**Kick-off memo: parcel drone for village deliveries**

Our parcel network needs a battery delivery hexacopter with a cargo box, to reach villages where a van spends an hour on one parcel. Our own fleet workshop will build and maintain it, 40 a year. It is a mid-priced product: cost matters, but not at the expense of a safe flight.

**Work**
- Payload 10 kg, in our standard box of 356 × 356 × 256 mm.
- Fly 5 km at 15 m/s, deliver, and return empty on the same charge.
- Hover loaded for 0.18 h on no more than 4,400 W. Our chargers and spares serve 44.4 V nominal.
- The station's lift brings the box up from below, through the floor of the bay.
- At the village the drone lands and leaves the box without anyone touching it. The box may fall 300 mm at most. Loss of power or signal must not release it.

**Limits**
- The bay is 2 m square and 1.1 m high. The drone must fit with its blades in any position.
- With an empty box on board it may weigh 21 kg, so that two people can lift it.
- Handlers need a gap of at least 450 mm between the blade circles on one side, to reach the batteries and controls.
- One person changes the batteries in under 5 minutes, with no loose fasteners to drop in the grass.

**Safety and environment**
- It must withstand a loaded landing at 3 g.
- If a drive fails in the air, the drone must not fall freely.
- A hand-operated stop and a remote one must each cut all drives without relying on the flight software.
- It works outdoors, including light rain.

Processes and suppliers are open. Please show how each target is met, and say plainly where one isn't or where only a test can tell.

## Design

**What has to be lifted**

I allow 18.9 kg for the drone with an empty box, a piece-by-piece estimate above my own target of 16.35 kg. Loaded that is 28.9 kg, or 283 N. Three load cases follow:
- full thrust on an arm;
- a 3 g landing, 28.9 × 9.81 × 3 / 4 = 213 N on each leg, plus a quarter of that as drag;
- a parachute opening, which I take as 5 g.

**Six rotors in a 2 m bay**

The bay and the handlers' gap decide the layout. Six single rotors on an even ring, with 450 mm between blade circles, leave room for blades under 400 mm: about 0.7 m² of disc in all. An uneven ring allows larger blades, but still needs twice the arms, clamps and mounts.

I choose three arms with a coaxial pair on each. Blades of 686 mm then sweep three circles, 1.11 m² in all. The price is wake loss: at 4,700 rpm I expect 100 N from an upper rotor and 72 N from the one below it.

The front arms stand 100° apart with their motors 671 mm out; the rear motor is 696 mm out. This leaves 553 mm between the rear blade circle and each front one. Even 120° spacing would leave 498 mm.

**Motors for slow, large blades**

By momentum theory a loaded hover needs about 2.9 kW. Divided by about 0.66 for blade, motor and controller losses, that is 4.4 kW. The lower propellers have 11 inches of pitch against 8.8, because they work in moving air.

Each propeller sits directly on an outrunner. Hover takes about 1.6 N m and full thrust 2.9 N m, against 2.4 N m continuous and 3.5 N m peak. A gearbox would allow a smaller motor, but adds six gear sets to maintain. At 130 rpm/V, 4,700 rpm needs 36 V before winding losses. A nearly empty battery sags below that, so full thrust is not available at the end of a flight.

Two ball bearings with centres 29 mm apart carry each rotor. A 5 N m rocking moment loads them with 5 / 0.029 = 172 N.

**Thin arms, deep hub**

Each arm is a 38 × 1 mm tube of 7075-T6. Full thrust bends it with 172 N × 416 mm = 72 N m at the outer clamp, which gives 68 MPa. The bore also has to pass the leads of two controllers with their plugs.

The two clamps on an arm are 140 mm apart, so the outer one reacts 689 N. A single 4 mm hub plate would flex. I split the same metal into two 2 mm plates of 6061-T6, 50 mm apart, joined by the clamps and two folded webs. With the webs carrying shear, the pair is about 500 times as stiff in bending.

Spring pins fix each arm's rotation, so the motor axes stay upright.

**Holding the box without current**

The box rests on two flaps, each 29 mm wide, under its front and rear edges. Full floor doors would carry the load farther from their hinges and need about 2.5 times the torque.

Half the payload, 49 N acting 49 mm from the shaft, gives 2.4 N m. A servo directly on the shaft would have to hold that throughout the flight and would let go when power fails. Instead, a crank and link close each flap. Shut, the crank lies 4.5° past dead centre on a stop, so the link's pull of about 110 N presses it onto the stop. Opening should take about 2.6 N m, against 2.7 N m for a short stroke and 4 N m at stall.

The box has 10 mm of room to each wall and 4 mm at the guides. Screw and rivet heads along the cage's lower edge are countersunk so that they can't catch it.

**Legs round the lift**

The cage floor is 235 mm above the ground and the flaps' upper face 245 mm. The cross tubes leave 414 mm between them for the 356 mm box. Four straight legs carry two cross beams, the hub stands on these, and the cage hangs from them.

In a 3 g landing a beam sees 213 N × 146 mm = 31 N m. With its dowel holes deducted that is 96 MPa. Sideways drag adds up to 213 / 4 N × 555 mm = 30 N m, which makes 187 MPa, or twice that if only two legs touch. 7075-T6 yields at about 500 MPa.

**Power, stop and parachute**

Two six-cell, 22 Ah packs in series give 44.4 V and 977 Wh. They plug into a board with a 200 A main fuse and a 60 A fuse for each controller. Full thrust draws about 250 A, so it is there for seconds only. A supply pair and a signal lead run through the arm to each controller, which sits in the mount between the upper and lower motor.

The stop button, the receiver's relay and the parachute's contact share one loop. Any of them cuts all six drives without the flight computer. The button faces a wide gap, but nobody should reach between turning blades; the radio stop is for that. On the hub's edge the button would lie between the planes of the upper and lower blades. It therefore sits beside the left rear leg, just above the rung, facing out in that gap. There, 362 mm above the ground and over 100 mm below the blades, a hand reaches it and no stone can press it.

An upper rotor alone gives at most 100 N against about 99 N on the loaded rear arm, which leaves nothing for control, so at height a drive failure is left to a parachute launcher rated for 30 kg. Its four bridle legs pull on eye bolts through the hub webs.

**Making forty a year**

No piece is needed often enough to pay for an injection mould or a stamping die:
- flat aluminium is laser-cut, and folded where needed;
- tubes and angles are sawn from stock;
- clamps, sockets and claws are milled with a constant profile where possible;
- motor bases, bells and shafts are turned;
- cage panels and mount sides are routed from phenolic laminate;
- the tube tees and the stop button's holder are printed in PA12, with sockets for bonding;
- the dome is formed from 2 mm ASA sheet over one tool, so its sides taper.

Motor windings, magnets, bearings, propellers, controllers, servos and the launcher are bought.

**Assembly and battery change**

The landing gear is bonded first, with the stop button's holder on its leg, and the beams are clamped in. The lower hub follows, then the finished arms, laid into their saddles from above. The upper plate closes the hub, and the launcher and board go on top. The cage is built separately and screwed up from below. Propellers go on last.

To change packs, a handler undoes two captive screws, pulls the antenna plug and lifts the dome off two ball studs. The packs are held by straps and have one plug each.

**Check against the brief**

- **Payload, 10 kg:** thrust is 3 × 172 = 516 N, 1.8 times the loaded weight. The centre of mass lies slightly aft of the rotors' common centre, so the rear pair carries about 99 N and has a margin of 1.7. To be tested.
- **Supply, 44.4 V:** met, 2 × 22.2 V in series.
- **Hover, 0.18 h on 4,400 W:** this takes 792 of 977 Wh. To be tested, because the estimate of 4.4 kW has no margin; if the drone draws more, it must become lighter.
- **5 km and back:** about 620 Wh in still air. To be tested.
- **Bay:** met, at 1,813 × 1,714 × 955 mm with the blades swept, in 2,000 × 2,000 × 1,100 mm.
- **Mass, 21 kg:** 18.9 kg estimated; to be weighed.
- **Gap, 450 mm:** met, 553 mm on both sides.
- **Loading by the lift:** the box has 29 mm to each cross tube but only 10 mm to each cage wall; to be tried at the station.
- **Drop, 300 mm:** met, 245 mm on level ground.
- **Hands-free delivery:** to be tested with a full box, because opening takes nearly all of the servos' 2.7 N m. The fallen box still stands 21 mm up inside the cage and between the cross tubes, so the drone must climb about 240 mm straight up before it may drift. A catch could tip it, so the flight computer is to leave on twice the weight of the drone without its box, 2 × 18.55 × 9.81 = 364 N of the 516 N: √(2 × 0.24 / 9.81) = 0.22 s, plus the rotors' run-up. A box against a cage wall leaves 29 − 10 = 19 mm to the cross tube, so this is to be tested in side wind.
- **No release on loss of power or signal:** the crank's position holds the flaps without current; to be tested under vibration. Servos and flight computer must be set so that a lost signal never opens the flaps; this isn't shown yet.
- **Battery change in 5 minutes:** no loose fasteners; the time is to be tested.
- **Landing, 3 g:** the beams hold by calculation, with 374 of about 500 MPa on two legs. The bonded nylon tees are the doubtful link: their stress is to be worked out, and they must be drop-tested.
- **Drive failure:** missed near the ground; higher up, to be tested. Near the ground the parachute has no height to open, and that risk remains. Its 30 kg rating leaves little over 28.9 kg; a drone that weighs more than 20 kg with an empty box needs a larger launcher. Too low for it, the flight computer must let the drone sink level on the other five drives. How it shares thrust and turning moment among them, with nothing to spare on the rear arm, is to be worked out, and tested on a tether.
- **Stops:** both act without the flight software; to be tested.
- **Light rain:** the dome covers the hub and the board, but the motors are open, and so are the controllers behind their mounts' windows. These must be ordered sealed. To be tested.
- **Upkeep in your workshop:** arms, cage and legs are screwed on; how to renew bonded tubes and bearings is to be worked out.
- **Cost:** not costed.

Two further trade-offs need watching. The lower blades pass the leg collars at 26 mm, before tolerances, so this gap must be measured on every drone. With all three arms 11 mm shorter it would be 15 mm, against the 25 mm usual on aircraft; longer front arms alone would load the rear one more. On decks of 4 mm the motor stands' rocking resonance is estimated at 170 Hz, close to the 157 Hz that the blades excite at full throttle. The usual 20% of distance takes (157 × 1.2 / 170)² = 1.23 times the stiffness. The decks are therefore 5 mm thick, which makes them (5 / 4)³ = 1.95 times as stiff. If only half of the stand's give lies in its deck, the whole is 1 / (0.5 + 0.5 / 1.95) = 1.32 times as stiff, and the resonance rises to 170 × √1.32 = 195 Hz. That half is an estimate, so a vibration test comes before loaded flight.

The model that follows doesn't have the quick departure from the box, the descent on five drives or the settings for a lost signal yet, and its release must wait for all three.

design.py (build123d, millimetres) builds the pieces and their assembly, and ends with product, the parts list, where each made piece names the folder of its shop programs. Its other words: bodies: what moves as one, the first standing still; joins: how the copies of a body hold; joints: a tree, each at 0 in the pose drawn; stops: copies that meet at the end of a range; loops: pins that close a linkage; cables: drawn only; order: each copy with the way it comes from, and how far; show: about six seconds of the product at work; carries: the load of its use; yearly: how many are made in a year; spec: the ratings, loads, sizes and flows of such a product; drives: what moves each axis; tools: tool points with their payload; balances: it walks, flies, swims or balances; tolerances: datums, sizes and fits that matter, by piece. Part 1 of 4:

FILE: design.py
import functools
import math
from bisect import bisect
from itertools import accumulate

from build123d import *


# Materials
LAMINATE = "phenolic laminate"
TUBE_ALLOY = "aluminium 7075-T6"
ALLOY, SHEET_ALLOY = "aluminium 6061-T6", "aluminium 5052-H32"
PLATE_T, PANEL_T, SHEET_T = 3, 2, 1.5
HUB_T = 2

# Holes and fits
PITCH = {3: 0.5, 4: 0.7, 5: 0.8, 6: 1, 8: 1.25}
CLEAR = {3: 3.4, 4: 4.5, 5: 5.5}
CLINCH_HOLE, CLINCH_BODY = {3: 4.2, 4: 5.4}, {3: (6.3, 1.5), 4: (7.9, 2)}
RIVET_D, RIVET_HOLE, SINK_D, TAPPING_PILOT, WASHER_T = 3, 3.2, 6.8, 2.3, 0.5
FLUSH_HEAD, FLUSH_SINK = 5.5, 5.8  # heads inside the cage's lower edge, where the parcel slides past
GLUE_GAP = 0.2  # on the diameter of every bonded tube socket
CLAMP_GAP = 1  # between the two halves of a tube clamp
LEAD_IN = 0.5

# Arms: the nose is -y
ARM_Z, ARM_D, ARM_WALL, ARM_L = 600, 38, 1, 516
FRONT_SPREAD, FRONT_REACH, REAR_REACH = 50, 671, 696
ARM_HEADINGS = (270 - FRONT_SPREAD, 270 + FRONT_SPREAD, 90)
ARM_REACHES = (FRONT_REACH, FRONT_REACH, REAR_REACH)
CLAMP_W, CLAMP_T, CLAMP_BOLT, CLAMP_SPAN = 60, 10, 26, 140
ARM_CAP_W, ARM_CAP_EAR, ARM_CAP_SCREW = 38, 12, 12.5
# Two spring pins, in holes drilled in one jig, hold each motor axis upright within 0.2 degrees; from the tube's ends
ROOT_PIN, TIP_PIN, ARM_PIN_D, ROOT_PIN_HOLE, ROOT_PIN_L, TIP_PIN_L = 15, 28, 4, 4.1, 10, 45
PLUG_WALL, PLUG_WEB = 2, 8

# Motor mount: x runs outward along the arm, from the motor axis
MOUNT_L, MOUNT_W, MOUNT_H, DECK_T = 122, 55, 47, 5
FLANGE_T, END_T, SLEEVE_D, SLEEVE_L, SOCKET_DEPTH, CABLE_BORE = 10, 8, 43, 55, 56, 31
WINDOW_L, WINDOW_H, WINDOW_PITCH, WINDOW_Z = 22, 9, 38, 13.5
DECK_SCREW_Y, DECK_THREAD, SIDE_THREAD = 21, 9, 5.5
DECK_BORE, DECK_WINDOW = 36, (12, 21, 4)  # the vent under the motor, and the way for the phase plug
POST_L, POST_GRID, POST_STUD = 22, 34, 4
DISC_D, DISC_T, MOTOR_PCD = 60, 4, 35
DISC_BORE = 23  # clears the motor's lower bearing
ESC_L, ESC_W, ESC_H, ESC_SCREWS = 72, 24, 17, 50
PHASE_PLUG, SUPPLY_PLUG = (19, 8, 14, 7), (16, 8, 10, 7)  # length, width, grip and nose
PHASE_TOWER, PHASE_Y, SUPPLY_Y, THROTTLE_Y = 12, 14, 18, 10.5  # the controller's sockets
LEAD_ANGLE, LEAD_R = 210, 35
MOUNT_ENDS = (FLANGE_T / 2 - MOUNT_L / 2, MOUNT_L / 2 - END_T / 2)
ARM_TIP = FLANGE_T - MOUNT_L / 2 - (FLANGE_T + SLEEVE_L - SOCKET_DEPTH)
ARM_ROOT = ARM_TIP - ARM_L
DECK_Z = MOUNT_H / 2 + DECK_T
MOTOR_Z = DECK_Z + POST_L + DISC_T

# Motor: z from its foot
MOTOR_D, MOTOR_H, FOOT_D, RIM_D, BASE_CONE, BASE_H = 78, 43.5, 56, 76, 7, 9
STEM_D, STEM_BORE, STEM_H = 26, 19, 35
CARRIER_D, CARRIER_BORE, CARRIER_SHOULDER, CARRIER_FLOOR = 44, 41, 46, 7  # the ring that carries the stator
BASE_VENT_D, BASE_VENT_R, BASE_VENT_STEP, LEAD_NOTCH = 12, 29.5, 30, 12
STUD_RELIEF_D, STUD_RELIEF_DEPTH = 3.5, 1  # the foot clears the ends of the posts' studs
BEARING_D, BEARING_OD, BEARING_W, BEARING_RACE = 10, 22, 6, 13.8  # 6900
LOWER_SEAT_DEPTH = BEARING_W + 0.5  # the lower outer ring floats, and is bonded where the shaft sets it
STATOR_D, STATOR_H, STATOR_Z, STATOR_SLOTS, STATOR_YOKE, TOOTH_W, COIL_W, COIL_END = 68, 16, 13, 36, 2, 2.2, 4, 2.5
RING_D, RING_H, RING_WALL, MAGNETS, AIR_GAP = 75, 18, 1.2, 42, 0.5
SKIRT_Z, BELL_WEB, BELL_EDGE, BOSS_D, BOSS_H = 10, 4, 4, 32, 3
BELL_VENT_W, BELL_VENT_R, BELL_VENT_ARC, BELL_VENTS = 12, 25.5, 22, 6
SEAT_D, SEAT_PRESS, COLLAR_D, COLLAR_T = 13, 0.05, 16, 1.5
SHAFT_SHORT, SHAFT_BORE, END_THREAD, END_SCREW_L, PILOT_L = 0.8, 6.5, 12, 10, 17  # the end screw clamps both inner rings
RING_SPACER_D, RING_SPACER_BORE, RING_SPACER_L = 12.5, 10.1, STEM_H - 2 * BEARING_W
PROP_Z = MOTOR_H + BOSS_H
BEARING_SEAT, JOURNAL_D = BEARING_OD + 0.02, BEARING_D - 0.01  # bonded with retaining compound, and g6: no ring is pressed
PILOT_D, BELL_BORE, RING_SEAT, RING_TOP = BEARING_D - 0.05, RING_D - 1, RING_D + 0.05, STATOR_Z + (STATOR_H + RING_H) / 2

# Propellers, 27 x 8.8 inches above and 27 x 11 in their wake; the face has a pilot of 10 and four M3 on a circle of 23
PROP_D, HUB_D, HUB_H, PROP_PCD, WASHER_D = 686, 36, 10, 23, 32
UPPER_PITCH, LOWER_PITCH = 8.8, 11
# radius, chord, blade angle of the upper propeller, thickness, height of the leading edge over the hub's middle
BLADE_ROWS = [(8, 26, 0, 8, 0), (24, 27, 3, 7.5, 0.5), (45, 35, 14, 6.5, 3.5), (75, 52, 21, 5.5, 7), (115, 60, 17, 5, 7.5),
              (170, 55, 12, 4, 7), (230, 45, 9, 3, 7), (285, 33, 7, 2.2, 7), (325, 21, 6, 1.5, 7), (PROP_D / 2, 8, 6, 1, 7)]
BLADE_HEADINGS = (-29, 8, 40, 11, 0, 102)  # upper and lower rotor of the left, right and rear arm

# Landing gear
TRACK, LEG_SPAN, CROSS_SPAN, SKID_L = 556, 222, 440, 746
GEAR_D, GEAR_WALL, RUNG_D, RUNG_Z = 26, 0.8, 20, 326
BUMPER_D, BUMPER_L, BUMPER_R, BUMPER_Y, BUMPER_GRIP = 64, 80, 16, 326, 2
TEE_WALL, TEE_RUN, TEE_BRANCH, TEE_STOP, TEE_SCREW = 3, 42, 38, 15, 27
BEAM_Z, BEAM_L, BEAM_SCREW, BEAM_CLAMP_W, BEAM_CLAMP_H, CAP_WALL, CAP_EAR = 555, 600, 18, 46, 18, 2.5, 8
HEAD_SCREW_X, HEAD_RING, HEAD_EAR, SOCKET_T, SOCKET_LIP, SOCKET_BORE, LEG_COLLAR_T, SPACER_L = 16, 34, 10, 8, 2, 22, 6, 25
HANGER_X, HANGER_W, HANGER_WAIST, HANGER_EAR, HANGER_SCREW, KEY_HOLE = 132, 28, 22, 14, 8, 6.5
DOWEL_D, DOWEL_L, DOWEL_PROUD, DOWEL_HOLE = 3, 8, 2.5, 3.2  # locates each beam in its hangers
SKID_Z = BUMPER_D / 2
SOCKET_Z = BEAM_Z - BEAM_CLAMP_H - SOCKET_T
LEG_L = SOCKET_Z + SOCKET_T - SOCKET_LIP - SKID_Z - TEE_STOP

# Hub: outlines and windows are the half on the +x side
FLOOR_Z = BEAM_Z + BEAM_CLAMP_H + HUB_T  # top of the lower plate
ROOF_Z = 2 * ARM_Z - FLOOR_Z  # underside of the upper plate
UNDER, PLATE_TOP = FLOOR_Z - HUB_T, ROOF_Z + HUB_T
LOWER_OUTLINE = [(60, -274), (178, -208), (232, -144), (238, -45), (158, 130), (131, 203), (42, 294)]
LOWER_WINDOWS = [[(56, -36), (100, -36), (199, -130), (216, -108), (200, -25), (150, 82), (56, 82)],
                 [(34, 150), (122, 142), (102, 205), (66, 242), (34, 242)],
                 [(57, -104), (72, -104), (163, -173), (150, -203), (70, -246)],
                 [(58, 97), (116, 97), (116, 127), (58, 127)]]
UPPER_OUTLINE = [(52, -208), (68, -237), (134, -237), (156, -213), (186, -185), (215, -150), (156, -84), (156, -17), (134, 7), (66, 7), (52, 22),
                 (52, 126), (66, 138), (66, 158), (44, 186), (44, 210), (20, 285)]
UPPER_WINDOWS = [[(63, -108), (78, -108), (137, -160), (137, -214), (63, -214)],
                 [(63, -16), (63, -42), (104, -42), (137, -74), (137, -16)]]
WINDOW_R = 6
WEB_X, WEB_FLANGE, WEB_END, WEB_WINDOW_H = 31.5, 17, 11, 26  # two channels join the plates from the front arms to the rear one
RISER_Y, RISER_W, RISER_L, GUARD_T = 32, 52, 34, 1.5  # the window through which leads rise to the board

# What stands on the upper plate
PACK_L, PACK_W, PACK_H, PACK_X, PACK_Y, PACK_PAD_T = 206, 91, 64, 100, -115, 5
GUIDE_L, GUIDE_RIVETS, GUIDE_PLAY, GUIDE_RIVET_IN = 60, 40, 0.5, 9
STRAP_W, STRAP_T, STRAP_SPAN, STRAP_SLOT_L, STRAP_SLOT_W = 25, 1.5, 156, 30, 4
# The launcher stands over the centre of mass, and its four bridle legs hold the webs
CHUTE_D, CHUTE_H, CHUTE_Y, CHUTE_GRID, CHUTE_FOOT, CHUTE_LUG = 100, 130, -40, 82, 6, 8
EYE_R, EYE_WIRE, EYE_COLLAR, EYE_L = 6, 4, 10, 20
PACK_Z = PLATE_TOP + PACK_PAD_T

# Power board, behind the packs and out of the rotors' wash
BOARD_W, BOARD_FRONT, BOARD_REAR, BOARD_CORNER, BOARD_T, BOARD_LIFT = 148, 54, 232, 36, 2, 8
BOARD_HOLES = [(side * x, y) for side in (-1, 1) for x, y in ((24, 62), (52, 156), (33, 216))]
OUTLET_Y, OUTLET_PITCH, OUTLET_PINS, OUTLET_HOLE, OUTLET_H = 63, 24, 7.2, 4.5, 10
INLET_X, INLET_Y, INLET_L, INLET_W, INLET_PINS = 52, 126, 40, 18, 20
INLET_HOLE, INLET_H, INLET_GRIP, INLET_NOSE = 8, 20, 20, 14
FUSE_PITCH, FUSE_BLADE, FUSE_WASHER_T, TERMINAL_W, TERMINAL_H, TERMINAL_PINS, TERMINAL_PIN_D = 30, 1, 1.2, 13, 8, 8, 2.6
BOARD_PORT, CHUTE_PORT, KILL_PORT, SERVO_PORT, SWITCH_PORT, PANEL_PORT = (0, 152), (-22, 152), (22, 152), (68, 187), (68, 168), (-68, 168)
BOARD_Z = PLATE_TOP + BOARD_LIFT
BOARD_TOP = BOARD_Z + BOARD_T

# Electronics on the lower plate
COMPUTER_L, COMPUTER_W, COMPUTER_H, COMPUTER_Y, COMPUTER_GRID = 82, 50, 22, -150, (50, 30)
TRAY_L, TRAY_W, DAMPER_GRID, DAMPER_H, DAMPER_NECK = 106, 62, (94, 46), 9, 6.5
PORT_PITCH, PORT_Z, PORT_W, PORT_H, PORT_DEPTH, PLUG_HOLE = 9, 9, 7, 4, 5, 10
RADIO_L, RADIO_W, RADIO_H, RADIO_X, RADIO_Y, RADIO_SCREWS = 50, 26, 13, 36, -232, 36
RANGER_Y, BUTTON_HOLE, BUTTON_BUSH, BUTTON_BODY, BUTTON_REACH = -258, 8.2, 8, 16, 11.5
PUCK_SOCKET, PUCK_SOCKET_L = (52, 260), 10
COMPUTER_Z = FLOOR_Z + DAMPER_H + PANEL_T
ANTENNA_D, ANTENNA_END, ANTENNA_TIES = 2.5, 80, (440, 280, 210, 145)  # the telemetry radio's second antenna is tied down the left rear leg

# Switch panel, under the hub's left edge, facing the wide gap between two rotors
CONSOLE_AT, CONSOLE_HEADING, CONSOLE_L, CONSOLE_FOOT, CONSOLE_H, CONSOLE_RIVETS = (-200, 29), 155, 84, 19, 38, 60
BUTTON_DROP, BUTTON_PITCH, STOP_BUSH, STOP_HOLE, STOP_HEAD, STOP_BODY = 22, 29, 16, 16.2, 24, 28
STOP_Z, STOP_SIDE, STOP_FACE, STOP_WALL, STOP_HOLDER_H = 362, 30, 16, 4, 28  # the stop button sits beside the left rear leg, below the blades

# Dome. Rows: height, nose, how far the front bows back at 200 from the middle, half width at DOME_Y, taper of the sides, tail
DOME_ROWS = [(577, -303, 88, 176, 23, 334), (615, -300, 90, 165, 20.5, 329), (652, -295, 90, 152, 17.5, 323),
             (686, -282, 80, 140, 14.5, 316), (716, -252, 62, 129, 12, 307), (742, -207, 48, 118, 10.5, 295),
             (762, -152, 40, 103, 10, 279), (776, -92, 37, 83, 9, 262), (783, -40, 35, 61, 8, 246), (785, -8, 34, 45, 7, 234)]
DOME_Y, DOME_BOW_AT, DOME_FULL, DOME_WALL, DOME_SHEET = 120, 200, 11, 1.3, 2
RIM_Z, CROWN_Z = DOME_ROWS[0][0], DOME_ROWS[-1][0]
NOTCH_R, TRIM_L, TRIM_REACH = 23, 18, (290, 290, 331)
BRACKET_W, BRACKET_FOOT, BRACKET_LEG, BRACKET_NUT = 24, 32, 24, 23
BRACKETS = [(243.4, -43, 20.5, 24), (146.6, 185.3, 22.5, 10.5)]  # x, y, turn and lean of the dome's wall
FERRULE_D, FERRULE_L, FERRULE_HOLE, FERRULE_PRESS, KNOB_D, KNOB_H = 9.5, 6, 7, 0.02, 16, 8  # captive thumb screws at the front
STUD_NECK, STUD_BALL, STUD_COLLAR, CUP_HOLE, CUP_LIP = 4.5, 6, 1, 8.5, 2  # ball studs in rubber sockets at the rear
HATCH_D, HATCH_PLAY, HATCH_BORE, HATCH_FLANGE, HATCH_WALL, HATCH_Z = 126, 0.3, 116, 10, 1.6, 762  # flush in the crown, over the launcher
HATCH_T, FINGER_ROOT, FINGER_STEM = 3, 6, 10  # inside the collar; each finger thickens from its stem toward its root
FINGER_ARC, FINGER_T, FINGER_BARB, FINGER_RAMP, FINGER_TIP = 24, 2, 0.5, 1.8, 5  # four fingers hold the hatch with about 60 N
MAST_Y, MAST_D, MAST_WALL, MAST_L, MAST_FOOT_D, MAST_FOOT_H, MAST_BOSS_D = 215, 6, 1, 146, 18, 16, 10
MAST_THREAD, MAST_RELIEF, MAST_HOLE, MAST_BORE, MAST_SEAT = 10, 6.2, 8.5, 6.1, 13
MAST_PLATE_W, MAST_PLATE_L, MAST_PLATE_Y = 50, 64, 197
PUCK_D, PUCK_H, PUCK_SEAT, PUCK_LEAD = 50, 21, 8, (13, 204)

# Cage: panel sizes are measured from the middle of the window
CAGE, CAGE_FLOOR, CAGE_TOP, PANEL_W, WINDOW_MID = 380, 235, 510, 366, 370
OPENING_W, OPENING_H = 332, 240
BRACE_START, BRACE_ANGLE, BRACE_W, BRACE_RAIL, BRACE_SLOTS, BRACE_PITCH, BRACE_END = 82, 47, 32, 4, 7, 14, 110
OCTAGON_W, OCTAGON_H, LATTICE_R = 246, 202, 2
RAIL_W, RAIL_L, END_RAIL_T, SIDE_RAIL_T, RAIL_GAP = 15, 330, 3, 5, 0.5
POST_RIVET, POST_RIVET_ZS, POST_BRIDGES, BRIDGE_W, POST_TOP = 175, (265, 370, 475), (333, 390, 447), 6, 538
TOP_RIVETS, TOP_RIVET_Z, ROOF_RIVETS, ROOF_RIVET_IN = (-150, 0, 150), 501, (-110, 110), 11
END_RIVETS, SIDE_RIVETS = (-167, -70, 70, 167), (-140, -50, 50, 140)
CLIP_Y, CLIP_ZS, CLIP_LIFT = 170, (320, 440), 3  # hold the servo leads on the posts
ROOF_RIM, ROOF_BAR = 20, 30
PAD_W, PAD_H, PAD_T, PAD_Z, PAD_REACH = 30, 28, 8, 482, 6
PARCEL_W, PARCEL_H, PARCEL_WALL = 356, 256, 3
LOW_Z, POST_Z = CAGE_FLOOR + RAIL_W / 2, CAGE_FLOOR + RAIL_W + RAIL_GAP
POST_LEG, POST_GAP, POST_RIVET_IN = (CAGE - OPENING_W) / 2, (CAGE - PANEL_W) / 2, CAGE / 2 - POST_RIVET

# Release: u runs from the shaft toward the parcel, v upward
SHAFT_Y, SHAFT_Z, SHAFT_D, PIN_D, PIN_HUB = 213, 261, 8, 3, 8
CLAW_T, CLAW_BORE, BLOCK_X, BLOCK_W, BLOCK_R = 8, 8.1, 150, 22, 8  # claws and lever slide on the drawn bar, and their pins take up the play
BLOCK_BORE, BLOCK_SCREWS, BLOCK_PILOT, CHEEK_R, CHEEK_ANGLE = 8.2, 12, 10, 9, 60
BUSH_WALL, BUSH_L, BUSH_FLANGE_T, BUSH_PLAY, END_PLAY = 1, 5, 1, 0.05, 0.5  # flanged bushes to ISO 3547
FLAP_FROM, FLAP_TO, FLAP_DROP, FLAP_SCREWS, TOE_T = 34, 63, 16, (41, 54), 7
CLAW_SPACER, CLAW_NOTCH_W, CLAW_NOTCH_H = 5, 13, 9  # the toes reach in through notches
LEVER_R, LEVER_ANGLE, LEVER_T, LEVER_TIP, FLAP_SWING = 24, -70, 6, 5, 90
LINK_W, LINK_T, LINK_PIN, LINK_PLAY, LINK_SHOULDER, LINK_THREAD = 9, 3, 4, 0.03, 4, 4.5  # DIN 923 pins
CRANK_R, CRANK_ANGLE, CRANK_T, CRANK_HUB, CRANK_TIP = 17, -3.5, 5, 6, 5  # shut 4.5 degrees past dead centre
CRANK_JOURNAL, CRANK_RECESS, CRANK_GAP = 10, 7.5, 1
SERVO_Y, SERVO_Z = 62, 243
SERVO_L, SERVO_W, SERVO_H, SERVO_EAR, SERVO_EAR_T, SERVO_OFFSET, SERVO_HOLES = 40, 20, 38, 10, 3, 10, (10, 48)  # standard servo case
SPLINE_D, SPLINE_H, SPLINE_TEETH = 5.9, 4, 25  # 25T servo spline
SERVO_SPACER, SERVO_SCREWS, SERVO_THREAD = 12, (28, 46), 7
FLAP_Z = SHAFT_Z - FLAP_DROP
CLAW_X = CAGE / 2 - BUSH_FLANGE_T - END_PLAY - CLAW_SPACER - CLAW_T / 2
RAIL_X = CAGE / 2 + SIDE_RAIL_T
LEVER_X = RAIL_X + 2 * END_PLAY + LEVER_T
CRANK_X = LEVER_X + LINK_SHOULDER
BRACKET_X = CRANK_X + CRANK_T + END_PLAY + BUSH_FLANGE_T + BUSH_L
SERVO_X = BRACKET_X + SERVO_SPACER - SERVO_EAR
LEVER_PIN = Vector(0, -SHAFT_Y, SHAFT_Z) + Vector(0, LEVER_R, 0).rotate(Axis.X, LEVER_ANGLE)
CRANK_PIN = Vector(0, SERVO_Y, SERVO_Z) + Vector(0, CRANK_R, 0).rotate(Axis.X, CRANK_ANGLE)
LINK_L = (CRANK_PIN - LEVER_PIN).length

X, Y, Z = Vector(1, 0, 0), Vector(0, 1, 0), Vector(0, 0, 1)
UP, DOWN = (Align.CENTER, Align.CENTER, Align.MIN), (Align.CENTER, Align.CENTER, Align.MAX)
SIDES = (-1, 1)


# ---------------------------------------------------------------- features that many pieces share

def frame(origin, z=Z, x=None):
    """A place whose z and x axes point as given."""
    return Plane(origin=origin, z_dir=z, x_dir=x).location


def polar(radius, angle):
    return radius * math.cos(math.radians(angle)), radius * math.sin(math.radians(angle))


def grid(width, length, x=0, y=0):
    return [(x + i * width / 2, y + j * length / 2) for i in SIDES for j in SIDES]


def mirrored(half):
    return [(-x, y) for x, y in reversed(half)]


def bore(places, d, depth):
    """Holes that go down from each place."""
    with Locations(*places):
        Cylinder(d / 2, depth, align=DOWN, mode=Mode.SUBTRACT)


def tapped(threads, d):
    """Blind threads (place, depth), drilled three pitches deeper."""
    for place, depth in threads:
        bore([place], d, depth)
        bore([place], d - PITCH[d], depth + 3 * PITCH[d])


def rounded(points, radius):
    with BuildSketch(mode=Mode.PRIVATE) as shape:
        Polygon(*points, align=None)
        fillet(shape.vertices(), radius)
    face = shape.sketch.face()
    return face if face.normal_at().Z > 0 else -face


def turned(points):
    """A solid of revolution about z through (radius, z) points."""
    with BuildPart(mode=Mode.PRIVATE) as part:
        with BuildSketch(Plane.XZ):
            Polygon(*points, align=None)
        revolve(axis=Axis.Z)
    return part.part


def tube(d, wall, length, holes=()):
    """Along z from 0; holes: (z, the side that they are drilled from, diameter, depth)."""
    with BuildPart() as part:
        with BuildSketch():
            Circle(d / 2)
            Circle(d / 2 - wall, mode=Mode.SUBTRACT)
        extrude(amount=length)
        for z, way, hole_d, depth in holes:
            bore([frame(Z * z + way * d / 2, way)], hole_d, depth)
    return part.part


def clamp_half(tube_d, width, height, screw, hole):
    """The tube lies along z through the origin, and the half on its +y side."""
    with BuildPart() as part:
        with BuildSketch() as outline:
            with Locations((0, CLAMP_GAP / 2)):
                Rectangle(width, height - CLAMP_GAP / 2, align=(Align.CENTER, Align.MIN))
            chamfer(outline.vertices().group_by(Axis.Y)[-1], 1)
            Circle(tube_d / 2, mode=Mode.SUBTRACT)
        extrude(amount=CLAMP_T / 2, both=True)
        bore([frame((side * screw, height, 0), Y) for side in SIDES], hole, height)
    return part.part


def lead_ins(part, d):
    """Chamfers both mouths of the bore of that diameter along z."""
    mouths = part.faces().filter_by(Plane.XY).edges().filter_by(GeomType.CIRCLE)
    chamfer([edge for edge in mouths if abs(edge.radius - d / 2) < 0.01 and edge.is_closed], LEAD_IN)


# ---------------------------------------------------------------- landing gear

TEE_FACE = GEAR_D / 2 + TEE_WALL + 1
SKID_HOLES = [((SKID_L + side * CROSS_SPAN) / 2, X, TAPPING_PILOT, 4) for side in SIDES]
CROSS_HOLES = [(z - TEE_STOP, X, TAPPING_PILOT, 4) for z in (TEE_SCREW, TRACK - TEE_SCREW)]
BEAM_HOLES = [(BEAM_L / 2 + side * HANGER_X, Y, DOWEL_HOLE, GEAR_D + 3) for side in SIDES]
HEAD_SCREWS = grid(2 * HEAD_SCREW_X, 2 * BEAM_SCREW)
HANGER_H = BEAM_Z - CAGE_TOP - PLATE_T
EAR_HOLES = [frame((side * BEAM_SCREW, CLAMP_GAP / 2, 0), -Y) for side in SIDES]
HANGER_THREADS = [(frame((side * HANGER_SCREW, HANGER_H, 0), Y), 11) for side in SIDES]


def make_skid():
    return tube(GEAR_D, GEAR_WALL, SKID_L, SKID_HOLES)


def make_cross_tube():
    return tube(GEAR_D, GEAR_WALL, TRACK - 2 * TEE_STOP, CROSS_HOLES)


def make_leg():
    return tube(GEAR_D, GEAR_WALL, LEG_L)


def make_rung():
    return tube(RUNG_D, GEAR_WALL, LEG_SPAN - 2 * TEE_STOP)


def make_beam():
    return tube(GEAR_D, GEAR_WALL, BEAM_L, BEAM_HOLES)


def tee(branch_d, run, branch, screwed=False):
    """The run lies along x, and the branch points to +z."""
    run_r, branch_r = GEAR_D / 2 + TEE_WALL, branch_d / 2 + TEE_WALL - 0.3
    screws = [frame((0, TEE_FACE, z), Y) for z in (0, TEE_SCREW)]
    with BuildPart() as part:
        Cylinder(run_r, run, rotation=(0, 90, 0))
        Cylinder(branch_r, branch, align=UP)
        if screwed:
            with Locations(*screws):
                Cylinder(4, TEE_FACE, align=DOWN)
        Cylinder((GEAR_D + GLUE_GAP) / 2, run, rotation=(0, 90, 0), mode=Mode.SUBTRACT)
        bore([Z * branch], branch_d + GLUE_GAP, branch - TEE_STOP)
        mouths = part.faces().filter_by(Plane.YZ) + [part.faces().sort_by(Axis.Z)[-1]]
        chamfer([edge for face in mouths for edge in face.edges()], LEAD_IN)
        if screwed:
            bore(screws, TAPPING_PILOT, TEE_FACE)
    return part.part


def make_leg_tee():
    return tee(GEAR_D, TEE_RUN, TEE_BRANCH)


def make_cross_tee():
    return tee(GEAR_D, TEE_RUN, TEE_BRANCH, screwed=True)


def make_rung_tee():
    return tee(RUNG_D, TEE_RUN - 6, TEE_BRANCH - 4)


def make_bumper():
    with BuildPart() as part:
        Cylinder(BUMPER_D / 2, BUMPER_L, align=UP)
        fillet(part.edges().filter_by(GeomType.CIRCLE), BUMPER_R)
        bore([Z * BUMPER_L], GEAR_D - BUMPER_GRIP, BUMPER_L)
    return part.part


def make_beam_clamp():
    return clamp_half(GEAR_D, BEAM_CLAMP_W, BEAM_CLAMP_H, BEAM_SCREW, CLEAR[4])


def make_beam_cap():
    with BuildPart() as part:
        with BuildSketch() as outline:
            Circle(GEAR_D / 2 + CAP_WALL)
            Rectangle(BEAM_CLAMP_W, 2 * CAP_EAR)
            fillet([v for v in outline.vertices() if abs(v.Y - CAP_EAR) < 0.01 and abs(v.X) < BEAM_SCREW], 2.1)
            split(bisect_by=Plane.XZ.offset(-CLAMP_GAP / 2), keep=Keep.BOTTOM)
            Circle(GEAR_D / 2, mode=Mode.SUBTRACT)
        extrude(amount=CLAMP_T / 2, both=True)
        bore([frame((side * BEAM_SCREW, CAP_EAR, 0), Y) for side in SIDES], CLEAR[4], CAP_EAR)
    return part.part


def leg_ring(thickness, hole):
    """A ring round the leg, with an ear under each screw of the beam clamps."""
    ear = Vector(HEAD_SCREW_X, BEAM_SCREW)
    with BuildPart() as part:
        with BuildSketch() as outline:
            Circle(HEAD_RING / 2)
            for side in SIDES:
                SlotCenterToCenter(2 * ear.length, HEAD_EAR, rotation=side * ear.get_angle(X))
            fillet([v for v in outline.vertices() if abs(Vector(v).length - HEAD_RING / 2) < 0.01 and abs(v.Y) > 1], 5.5)
        extrude(amount=thickness)
        bore([(x, y, thickness) for x, y in HEAD_SCREWS], hole, thickness)
    return part.part


def make_leg_socket():
    with BuildPart() as part:
        add(leg_ring(SOCKET_T, CLEAR[4]))
        bore([Z * SOCKET_T], GEAR_D + GLUE_GAP, SOCKET_T - SOCKET_LIP)
        chamfer(part.faces().sort_by(Axis.Z)[-1].edges().sort_by(SortBy.LENGTH)[-1], LEAD_IN)
        bore([Z * SOCKET_T], SOCKET_BORE, SOCKET_T)
    return part.part


def make_leg_collar():
    with BuildPart() as part:
        add(leg_ring(LEG_COLLAR_T, 4))
        bore([Z * LEG_COLLAR_T], GEAR_D + GLUE_GAP, LEG_COLLAR_T)
        chamfer(part.faces().sort_by(Axis.Z)[-1].edges().sort_by(SortBy.LENGTH)[-1], LEAD_IN)
    return part.part


def make_stop_holder():
    """Bonded half round the leg, which lies along z through the origin; the stop button faces +y beside it."""
    inner, end = STOP_FACE - STOP_WALL, STOP_SIDE + STOP_HOLDER_H / 2
    with BuildPart() as part:
        with BuildSketch():
            Polygon((-STOP_FACE, 0), (STOP_FACE, 0), (STOP_FACE, inner), (end, inner), (end, STOP_FACE),
                    (-STOP_FACE / 2, STOP_FACE), (-STOP_FACE, STOP_FACE / 2), align=None)
            Circle((GEAR_D + GLUE_GAP) / 2, mode=Mode.SUBTRACT)
        extrude(amount=STOP_HOLDER_H / 2, both=True)
        bore([frame((STOP_SIDE, STOP_FACE, 0), Y)], STOP_HOLE, STOP_WALL)
    return part.part


def make_hanger():
    """The lower half of a beam clamp, drawn down to the cage's roof; the cage lies toward +y."""
    half = [(BEAM_CLAMP_W / 2, CLAMP_GAP / 2), (BEAM_CLAMP_W / 2, HANGER_EAR), (HANGER_WAIST / 2, HANGER_EAR), (HANGER_W / 2, HANGER_H)]
    with BuildPart() as part:
        with BuildSketch() as outline:
            Polygon(*half, *mirrored(half), align=None)
            fillet([v for v in outline.vertices() if abs(v.Y - HANGER_EAR) < 0.01 and abs(v.X) < BEAM_SCREW], 3.2)
            Circle(GEAR_D / 2, mode=Mode.SUBTRACT)
            with Locations((0, HANGER_H - 18)):
                Circle(4, mode=Mode.SUBTRACT)
        extrude(amount=CLAMP_T / 2, both=True)
        bore(EAR_HOLES, CLEAR[4], HANGER_EAR)
        tapped(HANGER_THREADS, 4)
        bore([frame(Y * (GEAR_D / 2 - 1), -Y)], DOWEL_D, DOWEL_L + 2)
    return part.part


# ---------------------------------------------------------------- hub

ARMS = [Pos(*polar(reach, heading), ARM_Z) * Rot(0, 0, heading) for heading, reach in zip(ARM_HEADINGS, ARM_REACHES)]
CLAMP_XS = (ARM_ROOT + ROOT_PIN, ARM_ROOT + ROOT_PIN + CLAMP_SPAN)
CLAMP_H = ARM_Z - FLOOR_Z
CLAMP_BOLTS, CAP_SCREWS = [[tuple((arm * Pos(x, side * y)).position)[:2] for x in CLAMP_XS for arm in ARMS for side in SIDES] for y in (CLAMP_BOLT, ARM_CAP_SCREW)]
CAP_THREADS = [frame((side * ARM_CAP_SCREW, CLAMP_H, 0), Y) for side in SIDES]
HANGERS = grid(2 * HANGER_X, LEG_SPAN)
HANGER_HOLES = [(x, y + side * BEAM_SCREW) for x, y in HANGERS for side in SIDES]
CHUTE_FEET = grid(CHUTE_GRID, CHUTE_GRID, y=CHUTE_Y)
WEB_CLAMPS = [(side * CHUTE_GRID / 2, LEG_SPAN / 2) for side in SIDES]  # the rear beam hangs on the webs here
WEB_YS = (CHUTE_Y - CHUTE_GRID / 2, CHUTE_Y + CHUTE_GRID / 2, 47, LEG_SPAN / 2 - BEAM_SCREW, LEG_SPAN / 2 + BEAM_SCREW)
WEB_ENDS = (WEB_YS[0] - WEB_END, WEB_YS[-1] + WEB_END)
WEB_WINDOWS = [((a + b) / 2, b - a - 16) for a, b in zip(WEB_YS, WEB_YS[1:])]
RADIO_HOLES = [(i * RADIO_X + j * RADIO_SCREWS / 2, RADIO_Y) for i in SIDES for j in SIDES]
RANGER_HOLES = [(side * RADIO_SCREWS / 2, RANGER_Y) for side in SIDES]
GUIDES = [Pos(side * PACK_X, PACK_Y, PLATE_TOP) * Rot(0, 0, turn) * Pos(0, PACK_L / 2 + GUIDE_PLAY) for side in SIDES for turn in (0, 180)]
GUIDE_HOLES = [(side * GUIDE_RIVETS / 2, GUIDE_RIVET_IN) for side in SIDES]
STRAPS = grid(2 * PACK_X, STRAP_SPAN, y=PACK_Y)
OUTLETS = [((k - 2.5) * OUTLET_PITCH, OUTLET_Y) for k in range(6)]
OUTLET_PLACES = [frame((x, y, BOARD_TOP), Z, -X) for x, y in OUTLETS]
INLETS = [frame((side * INLET_X, INLET_Y, BOARD_TOP), Z, Y * side) for side in SIDES]
FUSE_Y = INLET_Y + INLET_PINS / 2
FUSE_PADS = [(side * FUSE_PITCH / 2, FUSE_Y) for side in SIDES]
CONSOLE = frame((*CONSOLE_AT, UNDER), -Z, Vector(*polar(-1, CONSOLE_HEADING)))  # x runs in under the hub, and z down
CONSOLE_HOLES = [(CONSOLE_FOOT - 7, side * CONSOLE_RIVETS / 2) for side in SIDES]
CONSOLE_BUTTONS = [frame((0, k * BUTTON_PITCH, BUTTON_DROP), -X, Z) for k in SIDES]
STOP_HOLDER = frame((-TRACK / 2, LEG_SPAN / 2, STOP_Z), -Z, Vector(*polar(1, CONSOLE_HEADING + 90)))  # y points out into the gap, and z down
STOP_PLACE = STOP_HOLDER * frame((STOP_SIDE, STOP_FACE, 0), Y)


def web_holes(ys):
    return [(side * CHUTE_GRID / 2, y) for side in SIDES for y in ys]


def spots(places, points):
    """Where the points of each place lie in plan."""
    return [tuple((at * Pos(*point)).position)[:2] for at in places for point in points]


def holes(points, d):
    with Locations(*points):
        Circle(d / 2, mode=Mode.SUBTRACT)


def window(x, y, width, length, radius=WINDOW_R):
    with Locations((x, y)):
        RectangleRounded(width, length, radius, mode=Mode.SUBTRACT)


def arm_windows(start, end, width):
    """Along both front arms; start and end are measured from the inner clamp."""
    with Locations(*[Pos(0, 0, -ARM_Z) * arm * Pos(CLAMP_XS[0] + (start + end) / 2, 0) for arm in ARMS[:2]]):
        RectangleRounded(end - start, width, WINDOW_R, mode=Mode.SUBTRACT)


def hub_outline(half, windows):
    with BuildSketch(mode=Mode.PRIVATE) as shape:
        add(rounded(half + mirrored(half), 2 * WINDOW_R))
        for points in windows:
            for side in (points, mirrored(points)):
                add(rounded(side, WINDOW_R - 2), mode=Mode.SUBTRACT)
    return shape.sketch


def make_lower_plate():
    with BuildPart() as part:
        with BuildSketch():
            add(hub_outline(LOWER_OUTLINE, LOWER_WINDOWS))
            window(0, 8, 52, 148)
            window(0, 202, 36, 104)
            window(0, COMPUTER_Y, 70, 84)
            window(0, -210, 72, 16)
            arm_windows(86, 126, 30)
            holes(CLAMP_BOLTS + web_holes(WEB_YS) + spots(BRACKET_PLACES[2:], [(BRACKET_NUT, 0)]), CLEAR[4])
            holes(HANGER_HOLES, CLINCH_HOLE[4])
            holes(spots(BRACKET_PLACES[:2], [(BRACKET_NUT, 0)]), FERRULE_HOLE)
            holes(spots([CONSOLE], CONSOLE_HOLES), RIVET_HOLE)
            holes(RADIO_HOLES + RANGER_HOLES, CLEAR[3])
            holes(grid(*DAMPER_GRID, y=COMPUTER_Y), DAMPER_NECK)
            holes([(0, RANGER_Y)], PLUG_HOLE)
            holes([PUCK_SOCKET], BUTTON_HOLE)
        extrude(amount=HUB_T)
    return part.part


def make_upper_plate():
    with BuildPart() as part:
        with BuildSketch():
            add(hub_outline(UPPER_OUTLINE, UPPER_WINDOWS))
            window(0, COMPUTER_Y - 2, 84, 88)
            window(0, CHUTE_Y, 52, 60)
            window(0, RISER_Y, RISER_W, RISER_L)
            window(0, 98, 50, 50)
            window(0, 178, 44, 48)
            window(0, 236, 24, 52)
            arm_windows(20, 120, 22)
            for x, y in STRAPS:
                for side in SIDES:
                    window(x + side * (PACK_W + STRAP_SLOT_W - 1) / 2, y, STRAP_SLOT_W, STRAP_SLOT_L, 1.9)
            holes(CAP_SCREWS + web_holes(WEB_YS[2:]), CLEAR[4])
            holes(CLAMP_BOLTS[:4], KEY_HOLE)
            holes(CHUTE_FEET, CLEAR[5])
            holes(BOARD_HOLES, CLINCH_HOLE[3])
            holes(spots(GUIDES, GUIDE_HOLES), RIVET_HOLE)
        extrude(amount=HUB_T)
    return part.part


def make_hub_web():
    """Along y, with its back on x = 0 and its flanges toward +x; turned over, it fits the other side."""
    half = [(0, CLAMP_H), (WEB_FLANGE, CLAMP_H), (WEB_FLANGE, CLAMP_H - SHEET_T), (SHEET_T, CLAMP_H - SHEET_T)]
    with BuildPart() as part:
        with BuildSketch(Plane.XZ.offset(-WEB_ENDS[1])) as section:
            Polygon(*half, *[(x, -z) for x, z in reversed(half)], align=None)
            fillet(section.vertices().group_by(Axis.X)[0], 2 * SHEET_T)
            fillet([v for v in section.vertices() if abs(v.X - SHEET_T) < 0.01], SHEET_T)
        extrude(amount=WEB_ENDS[1] - WEB_ENDS[0])
        with BuildSketch(Plane.YZ):
            for y, length in WEB_WINDOWS:
                with Locations((y, 0)):
                    RectangleRounded(length, WEB_WINDOW_H, WINDOW_R + 2)
        extrude(amount=SHEET_T, mode=Mode.SUBTRACT)
        bore([(CHUTE_GRID / 2 - WEB_X, y, CLAMP_H) for y in WEB_YS], CLINCH_HOLE[4], 2 * CLAMP_H)
    return part.part


def make_arm_clamp():
    """The saddle: it is screwed to the lower plate before the arm is laid in it, and takes the cap's screws from the other side."""
    with BuildPart() as part:
        add(clamp_half(ARM_D, CLAMP_W, CLAMP_H, CLAMP_BOLT, 4))
        bore([frame(Y * CLAMP_H, Y)], ARM_PIN_D, CLAMP_H)
    return part.part


def make_arm_cap():
    """Its ears draw it down on the arm, and the upper plate is screwed on its back."""
    half = [(CLAMP_W / 2, CLAMP_GAP / 2), (CLAMP_W / 2, ARM_CAP_EAR), (ARM_CAP_W / 2, ARM_CAP_EAR), (ARM_CAP_W / 2, CLAMP_H)]
    with BuildPart() as part:
        with BuildSketch() as outline:
            Polygon(*half, *mirrored(half), align=None)
            fillet([v for v in outline.vertices() if abs(v.Y - ARM_CAP_EAR) < 0.01 and abs(v.X) < CLAMP_BOLT], 3.2)
            Circle(ARM_D / 2, mode=Mode.SUBTRACT)
        extrude(amount=CLAMP_T / 2, both=True)
        bore([frame((side * CLAMP_BOLT, ARM_CAP_EAR, 0), Y) for side in SIDES], CLEAR[4], ARM_CAP_EAR)
        bore(CAP_THREADS, 4, CLAMP_H)
    return part.part


def make_pack_pad():
    """It clears the heads of two plate screws; turned over, it fits the other side."""
    with BuildPart() as part:
        with BuildSketch():
            RectangleRounded(PACK_W - 2, PACK_L - 2, WINDOW_R)
            holes([(x - PACK_X, y - PACK_Y) for x, y in CAP_SCREWS[2:4]], 10)
        extrude(amount=PACK_PAD_T)
    return part.part


def make_switch_panel():
    """The foot lies on z = 0 and the face on x = 0."""
    with BuildPart() as part:
        with BuildSketch(Plane.XZ) as section:
            Polygon((0, 0), (CONSOLE_FOOT, 0), (CONSOLE_FOOT, SHEET_T), (SHEET_T, SHEET_T), (SHEET_T, CONSOLE_H), (0, CONSOLE_H), align=None)
            fillet(section.vertices().sort_by_distance((SHEET_T, SHEET_T))[0], SHEET_T)
            fillet(section.vertices().sort_by_distance((0, 0))[0], 2 * SHEET_T)
        extrude(amount=CONSOLE_L / 2, both=True)
        bore([(x, y, SHEET_T) for x, y in CONSOLE_HOLES], RIVET_HOLE, SHEET_T)
        bore(CONSOLE_BUTTONS, BUTTON_HOLE, SHEET_T)
    return part.part


def angle_bar(length, first_holes, second_holes, d):
    """Along x about the origin; one leg lies along +y and the other along +z. Holes: (x, distance from the corner)."""
    with BuildPart() as part:
        with BuildSketch(Plane.YZ):
            Polygon((0, 0), (RAIL_W, 0), (RAIL_W, SHEET_T), (SHEET_T, SHEET_T), (SHEET_T, RAIL_W), (0, RAIL_W), align=None)
        extrude(amount=length / 2, both=True)
        bore([frame((x, y, SHEET_T)) for x, y in first_holes] + [frame((x, SHEET_T, z), Y) for x, z in second_holes], d, SHEET_T)
    return part.part


def make_pack_guide():
    return angle_bar(GUIDE_L, GUIDE_HOLES, [], RIVET_HOLE)


def make_computer_tray():
    with BuildPart() as part:
        with BuildSketch():
            RectangleRounded(TRAY_L, TRAY_W, WINDOW_R)
            window(0, 0, 36, 36)
            holes(grid(*DAMPER_GRID), DAMPER_NECK)
            holes(grid(*COMPUTER_GRID), CLEAR[3])
        extrude(amount=PANEL_T)
    return part.part


def make_power_board():
    half = [(BOARD_W / 2, BOARD_FRONT), (BOARD_W / 2, BOARD_REAR - BOARD_CORNER), (BOARD_W / 2 - BOARD_CORNER, BOARD_REAR)]
    with BuildPart() as part:
        with BuildSketch():
            Polygon(*half, *mirrored(half), align=None)
            holes(BOARD_HOLES, 3.2)
            holes([pin for x, y in FUSE_PADS for pin in grid(TERMINAL_PINS, TERMINAL_PINS, x, y)], TERMINAL_PIN_D + 0.2)
            holes([(x + side * OUTLET_PINS / 2, y) for x, y in OUTLETS for side in SIDES], OUTLET_HOLE)
            holes(grid(2 * INLET_X, INLET_PINS, y=INLET_Y), INLET_HOLE)
        extrude(amount=BOARD_T)
    return part.part


# ---------------------------------------------------------------- dome

def dome_point(row, angle):
    """Where a ray from DOME_Y leaves the row's outline: a bowed front, two sides and a tail, blended at the corners."""
    z, nose, bow, half_width, taper, tail = row
    across, along = polar(1, angle)
    ahead = DOME_Y - nose
    front = (math.sqrt(along ** 2 + 4 * bow * ahead * (across / DOME_BOW_AT) ** 2) - along) / (2 * ahead)
    side = max(abs(across) + along * math.tan(math.radians(taper)), 0) / half_width
    rear = max(along, 0) / (tail - DOME_Y)
    reach = (front ** DOME_FULL + side ** DOME_FULL + rear ** DOME_FULL) ** (-1 / DOME_FULL)
    return Vector(across * reach, DOME_Y + along * reach, z)


def dome_ring(row, count=72):
    """Points at even steps round a row, from the tail."""
    fine = [dome_point(row, 90 + k / 2) for k in range(721)]
    run = [0, *accumulate((b - a).length for a, b in zip(fine, fine[1:]))]
    spots = [(bisect(run, s := run[-1] * k / count) - 1, s) for k in range(count)]
    return [fine[i] + (fine[i + 1] - fine[i]) * ((s - run[i]) / (run[i + 1] - run[i])) for i, s in spots]


def halved(rows):
    """The rows with a further one halfway between each two, on a smooth curve."""
    beyond = lambda a, b, c: [3 * (p - q) + r for p, q, r in zip(a, b, c)]
    long = [beyond(*rows[:3]), *rows, beyond(*rows[:-4:-1])]
    middles = [[(9 * (b + c) - a - d) / 16 for a, b, c, d in zip(*long[k:k + 4])] for k in range(len(rows) - 1)]
    return [row for pair in zip(rows, middles) for row in pair] + rows[-1:]

@functools.cache
def dome_body(wall=0.0, skirt=0.0):
    """The dome as a solid; with a wall, the room inside it, which runs on below the rim by skirt."""
    rings = [dome_ring(row) for row in halved(halved(DOME_ROWS))]
    last, sections = len(rings) - 1, []
    for k, ring in enumerate(rings):
        points = []
        for i, point in enumerate(ring):
            rise = (rings[min(k + 1, last)][i] - point).normalized() + (point - rings[max(k - 1, 0)][i]).normalized() if 0 < k < last \
                else rings[1][i] - point if k == 0 else None
            point -= ((ring[(i + 1) % len(ring)] - ring[i - 1]).cross(rise).normalized() if rise else Z) * wall
            points.append(point + rise * ((RIM_Z - skirt - point.Z) / rise.Z) if k == 0 else point)
        sections.append(Wire([Edge.make_spline(points, periodic=True, parameters=list(range(len(points) + 1)))]))
    return Solid.make_loft(sections)


TRIMS = [frame((*polar(reach, heading), ARM_Z), Vector(*polar(1, heading)), Vector(*polar(1, heading + 90)))
         for heading, reach in zip(ARM_HEADINGS, TRIM_REACH)]


def arch(radius, drop):
    """A half circle on two upright sides."""
    with BuildSketch(mode=Mode.PRIVATE) as shape:
        Circle(radius)
        Rectangle(2 * radius, drop, align=(Align.CENTER, Align.MAX))
    return shape.sketch


def make_dome():
    with BuildPart() as part:
        add(dome_body())
        add(dome_body(DOME_WALL, 1), mode=Mode.SUBTRACT)
        with BuildSketch(*[Plane(at) for at in TRIMS]):
            add(arch(NOTCH_R, 2 * NOTCH_R))
        extrude(amount=TRIM_L + 7, both=True, mode=Mode.SUBTRACT)
        bore([(0, MAST_Y, CROWN_Z + 2)], MAST_HOLE, 8)
        bore([(*PUCK_LEAD, CROWN_Z + 2)], PLUG_HOLE, 8)
        bore([(0, CHUTE_Y, CROWN_Z + 2)], HATCH_D, CROWN_Z + 2 - HATCH_Z)
    return part.part


HATCH = Pos(0, CHUTE_Y, HATCH_Z)
HATCH_H = CROWN_Z + 2 - HATCH_Z


def make_hatch_collar():
    """Bonded under the crown: a ledge for the hatch, and a rim for its fingers."""
    room, outer = dome_body(DOME_WALL, 1), HATCH_D + 2 * HATCH_FLANGE
    with BuildPart() as part:
        add(HATCH * tube(outer, (outer - HATCH_BORE) / 2 - HATCH_WALL, HATCH_H))
        add(Pos(0, 0, -HATCH_WALL) * room, mode=Mode.SUBTRACT)
        add(HATCH * tube(HATCH_BORE + 2 * HATCH_WALL, HATCH_WALL, HATCH_H))
        add(room, mode=Mode.INTERSECT)
    return part.part


def make_hatch():
    """The launcher's lid pushes it out: the fingers' barbs slope both ways."""
    outer = HATCH_BORE / 2 - HATCH_PLAY
    inner, barb, crest = outer - FINGER_T, HATCH_BORE / 2 + FINGER_BARB, -FINGER_RAMP * FINGER_BARB
    with BuildPart(mode=Mode.PRIVATE) as finger:
        with BuildSketch(Plane.XZ):
            Polygon((inner, -FINGER_TIP), (outer - LEAD_IN, -FINGER_TIP), (barb, crest - LEAD_IN), (barb, crest), (outer, FINGER_RAMP * HATCH_PLAY),
                    (outer, HATCH_H), (outer - FINGER_ROOT, HATCH_H), (inner, FINGER_STEM), align=None)
        revolve(axis=Axis.Z, revolution_arc=FINGER_ARC)
    with BuildPart() as part:
        with Locations(HATCH):
            Cylinder(HATCH_D / 2 - HATCH_PLAY, HATCH_H, align=UP)
        add(dome_body(DOME_WALL, 1), mode=Mode.SUBTRACT)
        with Locations(HATCH):
            Cylinder(outer, HATCH_H, align=UP)
        add(Pos(0, 0, DOME_WALL - HATCH_T) * dome_body(DOME_WALL, 1), mode=Mode.SUBTRACT)
        with Locations(HATCH), PolarLocations(0, 4, 45 - FINGER_ARC / 2):
            add(finger.part)
        add(dome_body(), mode=Mode.INTERSECT)
    return part.part


def make_arm_trim():
    with BuildPart() as part:
        with BuildSketch():
            add(arch(NOTCH_R - GLUE_GAP / 2, ARM_Z - RIM_Z))
            add(arch(ARM_D / 2 + 1, 2 * NOTCH_R), mode=Mode.SUBTRACT)
        extrude(amount=TRIM_L / 2, both=True)
    return part.part


BRACKET_PLACES = [frame((side * x, y, FLOOR_Z + lift), Z, Vector(*polar(1, 90 + side * (90 + turn))))
                  for (x, y, turn, _), lift in zip(BRACKETS, (0, STUD_COLLAR + CUP_LIP)) for side in SIDES]


def dome_bracket(lean, hole):
    """A foot along +x and a leg that leans over it; the outer faces would meet at the origin."""
    leg, inner = Vector(*polar(1, 90 - lean)), Vector(SHEET_T / math.tan(math.radians(45 - lean / 2)), SHEET_T)
    tip = leg * BRACKET_LEG
    with BuildPart() as part:
        with BuildSketch(Plane.XZ) as section:
            Polygon((0, 0), (BRACKET_FOOT, 0), (BRACKET_FOOT, SHEET_T), inner, tip + Vector(*polar(SHEET_T, -lean)), tip, align=None)
            fillet(section.vertices().sort_by_distance(inner)[0], SHEET_T)
            fillet(section.vertices().sort_by_distance((0, 0))[0], 2 * SHEET_T)
        extrude(amount=BRACKET_W / 2, both=True)
        bore([(BRACKET_NUT, 0, SHEET_T)], hole, SHEET_T)
    return part.part


def make_front_bracket():
    return dome_bracket(BRACKETS[0][3], CLINCH_HOLE[4])


def make_rear_bracket():
    return dome_bracket(BRACKETS[1][3], CUP_HOLE)


def make_mast_foot():
    """An M8 stud under a flange, which is bedded in sealant."""
    relief, boss = MAST_RELIEF / 2, MAST_BOSS_D / 2
    with BuildPart() as part:
        add(turned([(0, -MAST_THREAD), (3.2, -MAST_THREAD), (4, 0.8 - MAST_THREAD), (4, -2), (relief, -2), (relief, 0), (MAST_FOOT_D / 2, 0),
                    (MAST_FOOT_D / 2, 2), (boss, 4), (boss, MAST_FOOT_H - LEAD_IN), (boss - LEAD_IN, MAST_FOOT_H), (0, MAST_FOOT_H)]))
        bore([Z * MAST_FOOT_H], MAST_BORE, MAST_SEAT)
    return part.part


def make_mast_plate():
    """Bonded under the crown, it spreads a knock on the mast."""
    with BuildPart() as part:
        with BuildSketch():
            with Locations((0, MAST_PLATE_Y)):
                RectangleRounded(MAST_PLATE_W, MAST_PLATE_L, WINDOW_R)
            holes([(0, MAST_Y)], MAST_HOLE)
            holes([PUCK_LEAD], PLUG_HOLE + 3)
        extrude(amount=PANEL_T)
    return part.part


def make_mast():
    return tube(MAST_D, MAST_WALL, MAST_L)


# ---------------------------------------------------------------- arms and motor mounts

ARM_HOLES = [(ROOT_PIN, -X, ROOT_PIN_HOLE, 4), (ARM_L - TIP_PIN, X, ARM_PIN_D, ARM_D + 3)]
SOCKET_PIN = frame((0, SLEEVE_D / 2, FLANGE_T + SLEEVE_L - SOCKET_DEPTH + TIP_PIN), Y)


def make_arm():
    return tube(ARM_D, ARM_WALL, ARM_L, ARM_HOLES)


def make_arm_plug():
    """Backs the thin tube at its pin; the leads of one controller pass, with their plugs, on each side of its web."""
    radius = ARM_D / 2 - ARM_WALL - GLUE_GAP / 2
    with BuildPart() as part:
        Cylinder(radius, 2 * ROOT_PIN)
        chamfer(part.edges().filter_by(GeomType.CIRCLE), LEAD_IN)
        with BuildSketch():
            Circle(radius - PLUG_WALL)
            Rectangle(ARM_D, PLUG_WEB, mode=Mode.SUBTRACT)
        extrude(amount=ROOT_PIN, both=True, mode=Mode.SUBTRACT)
        bore([frame(X * radius, X)], CLEAR[4], ARM_D)
    return part.part


def wall_threads(thickness):
    """The six threads in the edges of a mount's end wall, which stands on z = 0."""
    return [(frame((x, side * MOUNT_H / 2, thickness / 2), Y * side), DECK_THREAD) for side in SIDES for x in (-DECK_SCREW_Y, DECK_SCREW_Y)] + \
           [(frame((side * MOUNT_W / 2, 0, thickness / 2), X * side), SIDE_THREAD) for side in SIDES]


def make_arm_socket():
    top = FLANGE_T + SLEEVE_L
    with BuildPart() as part:
        Box(MOUNT_W, MOUNT_H, FLANGE_T, align=UP)
        Cylinder(SLEEVE_D / 2, top, align=UP)
        bore([Z * top], ARM_D + GLUE_GAP, SOCKET_DEPTH)
        chamfer(part.faces().sort_by(Axis.Z)[-1].edges(), LEAD_IN)
        bore([Z * top], CABLE_BORE, top)
        bore([SOCKET_PIN], ARM_PIN_D, SLEEVE_D)
        tapped(wall_threads(FLANGE_T), 3)
    return part.part


def make_mount_end():
    with BuildPart() as part:
        with BuildSketch():
            Rectangle(MOUNT_W, MOUNT_H)
            for x, y in grid(19, 2 * WINDOW_Z):
                window(x, y, 15, WINDOW_H + 2, 3.5)
        extrude(amount=END_T)
        tapped(wall_threads(END_T), 3)
    return part.part


def make_mount_side():
    with BuildPart() as part:
        with BuildSketch():
            Rectangle(MOUNT_L, MOUNT_H)
            with GridLocations(WINDOW_PITCH, 2 * WINDOW_Z, 3, 2):
                RectangleRounded(WINDOW_L, WINDOW_H, 3, mode=Mode.SUBTRACT)
            holes([(x, 0) for x in MOUNT_ENDS] + [(side * ESC_SCREWS / 2, 0) for side in SIDES], CLEAR[3])
        extrude(amount=PANEL_T)
    return part.part


DECK_HOLES = grid(POST_GRID, POST_GRID) + [(x, side * DECK_SCREW_Y) for x in MOUNT_ENDS for side in SIDES]


def make_mount_deck():
    """Its two spans carry the rotor's rocking moment to the end walls, so only the phase plug passes through them."""
    with BuildPart() as part:
        with BuildSketch():
            RectangleRounded(MOUNT_L, MOUNT_W + 2 * PANEL_T, 2)
            window(PHASE_SOCKET.position.X, PHASE_Y - MOUNT_W / 2, *DECK_WINDOW)
            holes([(0, 0)], DECK_BORE)
            holes(DECK_HOLES, CLEAR[3])
        extrude(amount=DECK_T)
    return part.part


def make_motor_disc():
    with BuildPart() as part:
        with BuildSketch():
            Circle(DISC_D / 2)
            holes([(0, 0)], DISC_BORE)
            holes(MOTOR_HOLES, CLEAR[4])
            holes(grid(POST_GRID, POST_GRID), 3)
        extrude(amount=DISC_T)
    return part.part


# ---------------------------------------------------------------- motors

MOTOR_HOLES = [polar(MOTOR_PCD / 2, 90 * k) for k in range(4)]
BASE_VENTS = [polar(BASE_VENT_R, LEAD_ANGLE + angle) for angle in range(BASE_VENT_STEP, 360, BASE_VENT_STEP)]
CARRIER_TOP = STATOR_Z + STATOR_H
PROP_HOLES = [polar(PROP_PCD / 2, 45 + 90 * k) for k in range(4)]


def make_motor_base():
    seat, bore_r, stem, carrier = BEARING_SEAT / 2, STEM_BORE / 2, STEM_D / 2, CARRIER_D / 2
    with BuildPart() as part:
        add(turned([(seat + 0.3, 0), (FOOT_D / 2, 0), (RIM_D / 2, BASE_CONE), (RIM_D / 2, BASE_H), (CARRIER_SHOULDER / 2, BASE_H),
                    (CARRIER_SHOULDER / 2, STATOR_Z), (carrier, STATOR_Z), (carrier, CARRIER_TOP - LEAD_IN), (carrier - LEAD_IN, CARRIER_TOP),
                    (CARRIER_BORE / 2, CARRIER_TOP), (CARRIER_BORE / 2, CARRIER_FLOOR), (stem, CARRIER_FLOOR), (stem, STEM_H - LEAD_IN), (stem - LEAD_IN, STEM_H),
                    (seat + 0.3, STEM_H), (seat, STEM_H - 0.3), (seat, STEM_H - BEARING_W), (bore_r, STEM_H - BEARING_W),
                    (bore_r, LOWER_SEAT_DEPTH), (seat, LOWER_SEAT_DEPTH), (seat, 0.3)]))
        bore([(x, y, CARRIER_FLOOR) for x, y in MOTOR_HOLES], 4, CARRIER_FLOOR)
        bore([frame((x, y, 0), -Z) for x, y in grid(POST_GRID, POST_GRID)], STUD_RELIEF_D, STUD_RELIEF_DEPTH)
        bore([(x, y, BASE_H) for x, y in BASE_VENTS], BASE_VENT_D, BASE_H)
        with BuildSketch():
            with PolarLocations(RIM_D / 2, 1, LEAD_ANGLE):
                SlotCenterToCenter(RIM_D - 2 * BASE_VENT_R, LEAD_NOTCH)
        extrude(amount=BASE_H, mode=Mode.SUBTRACT)
    return part.part
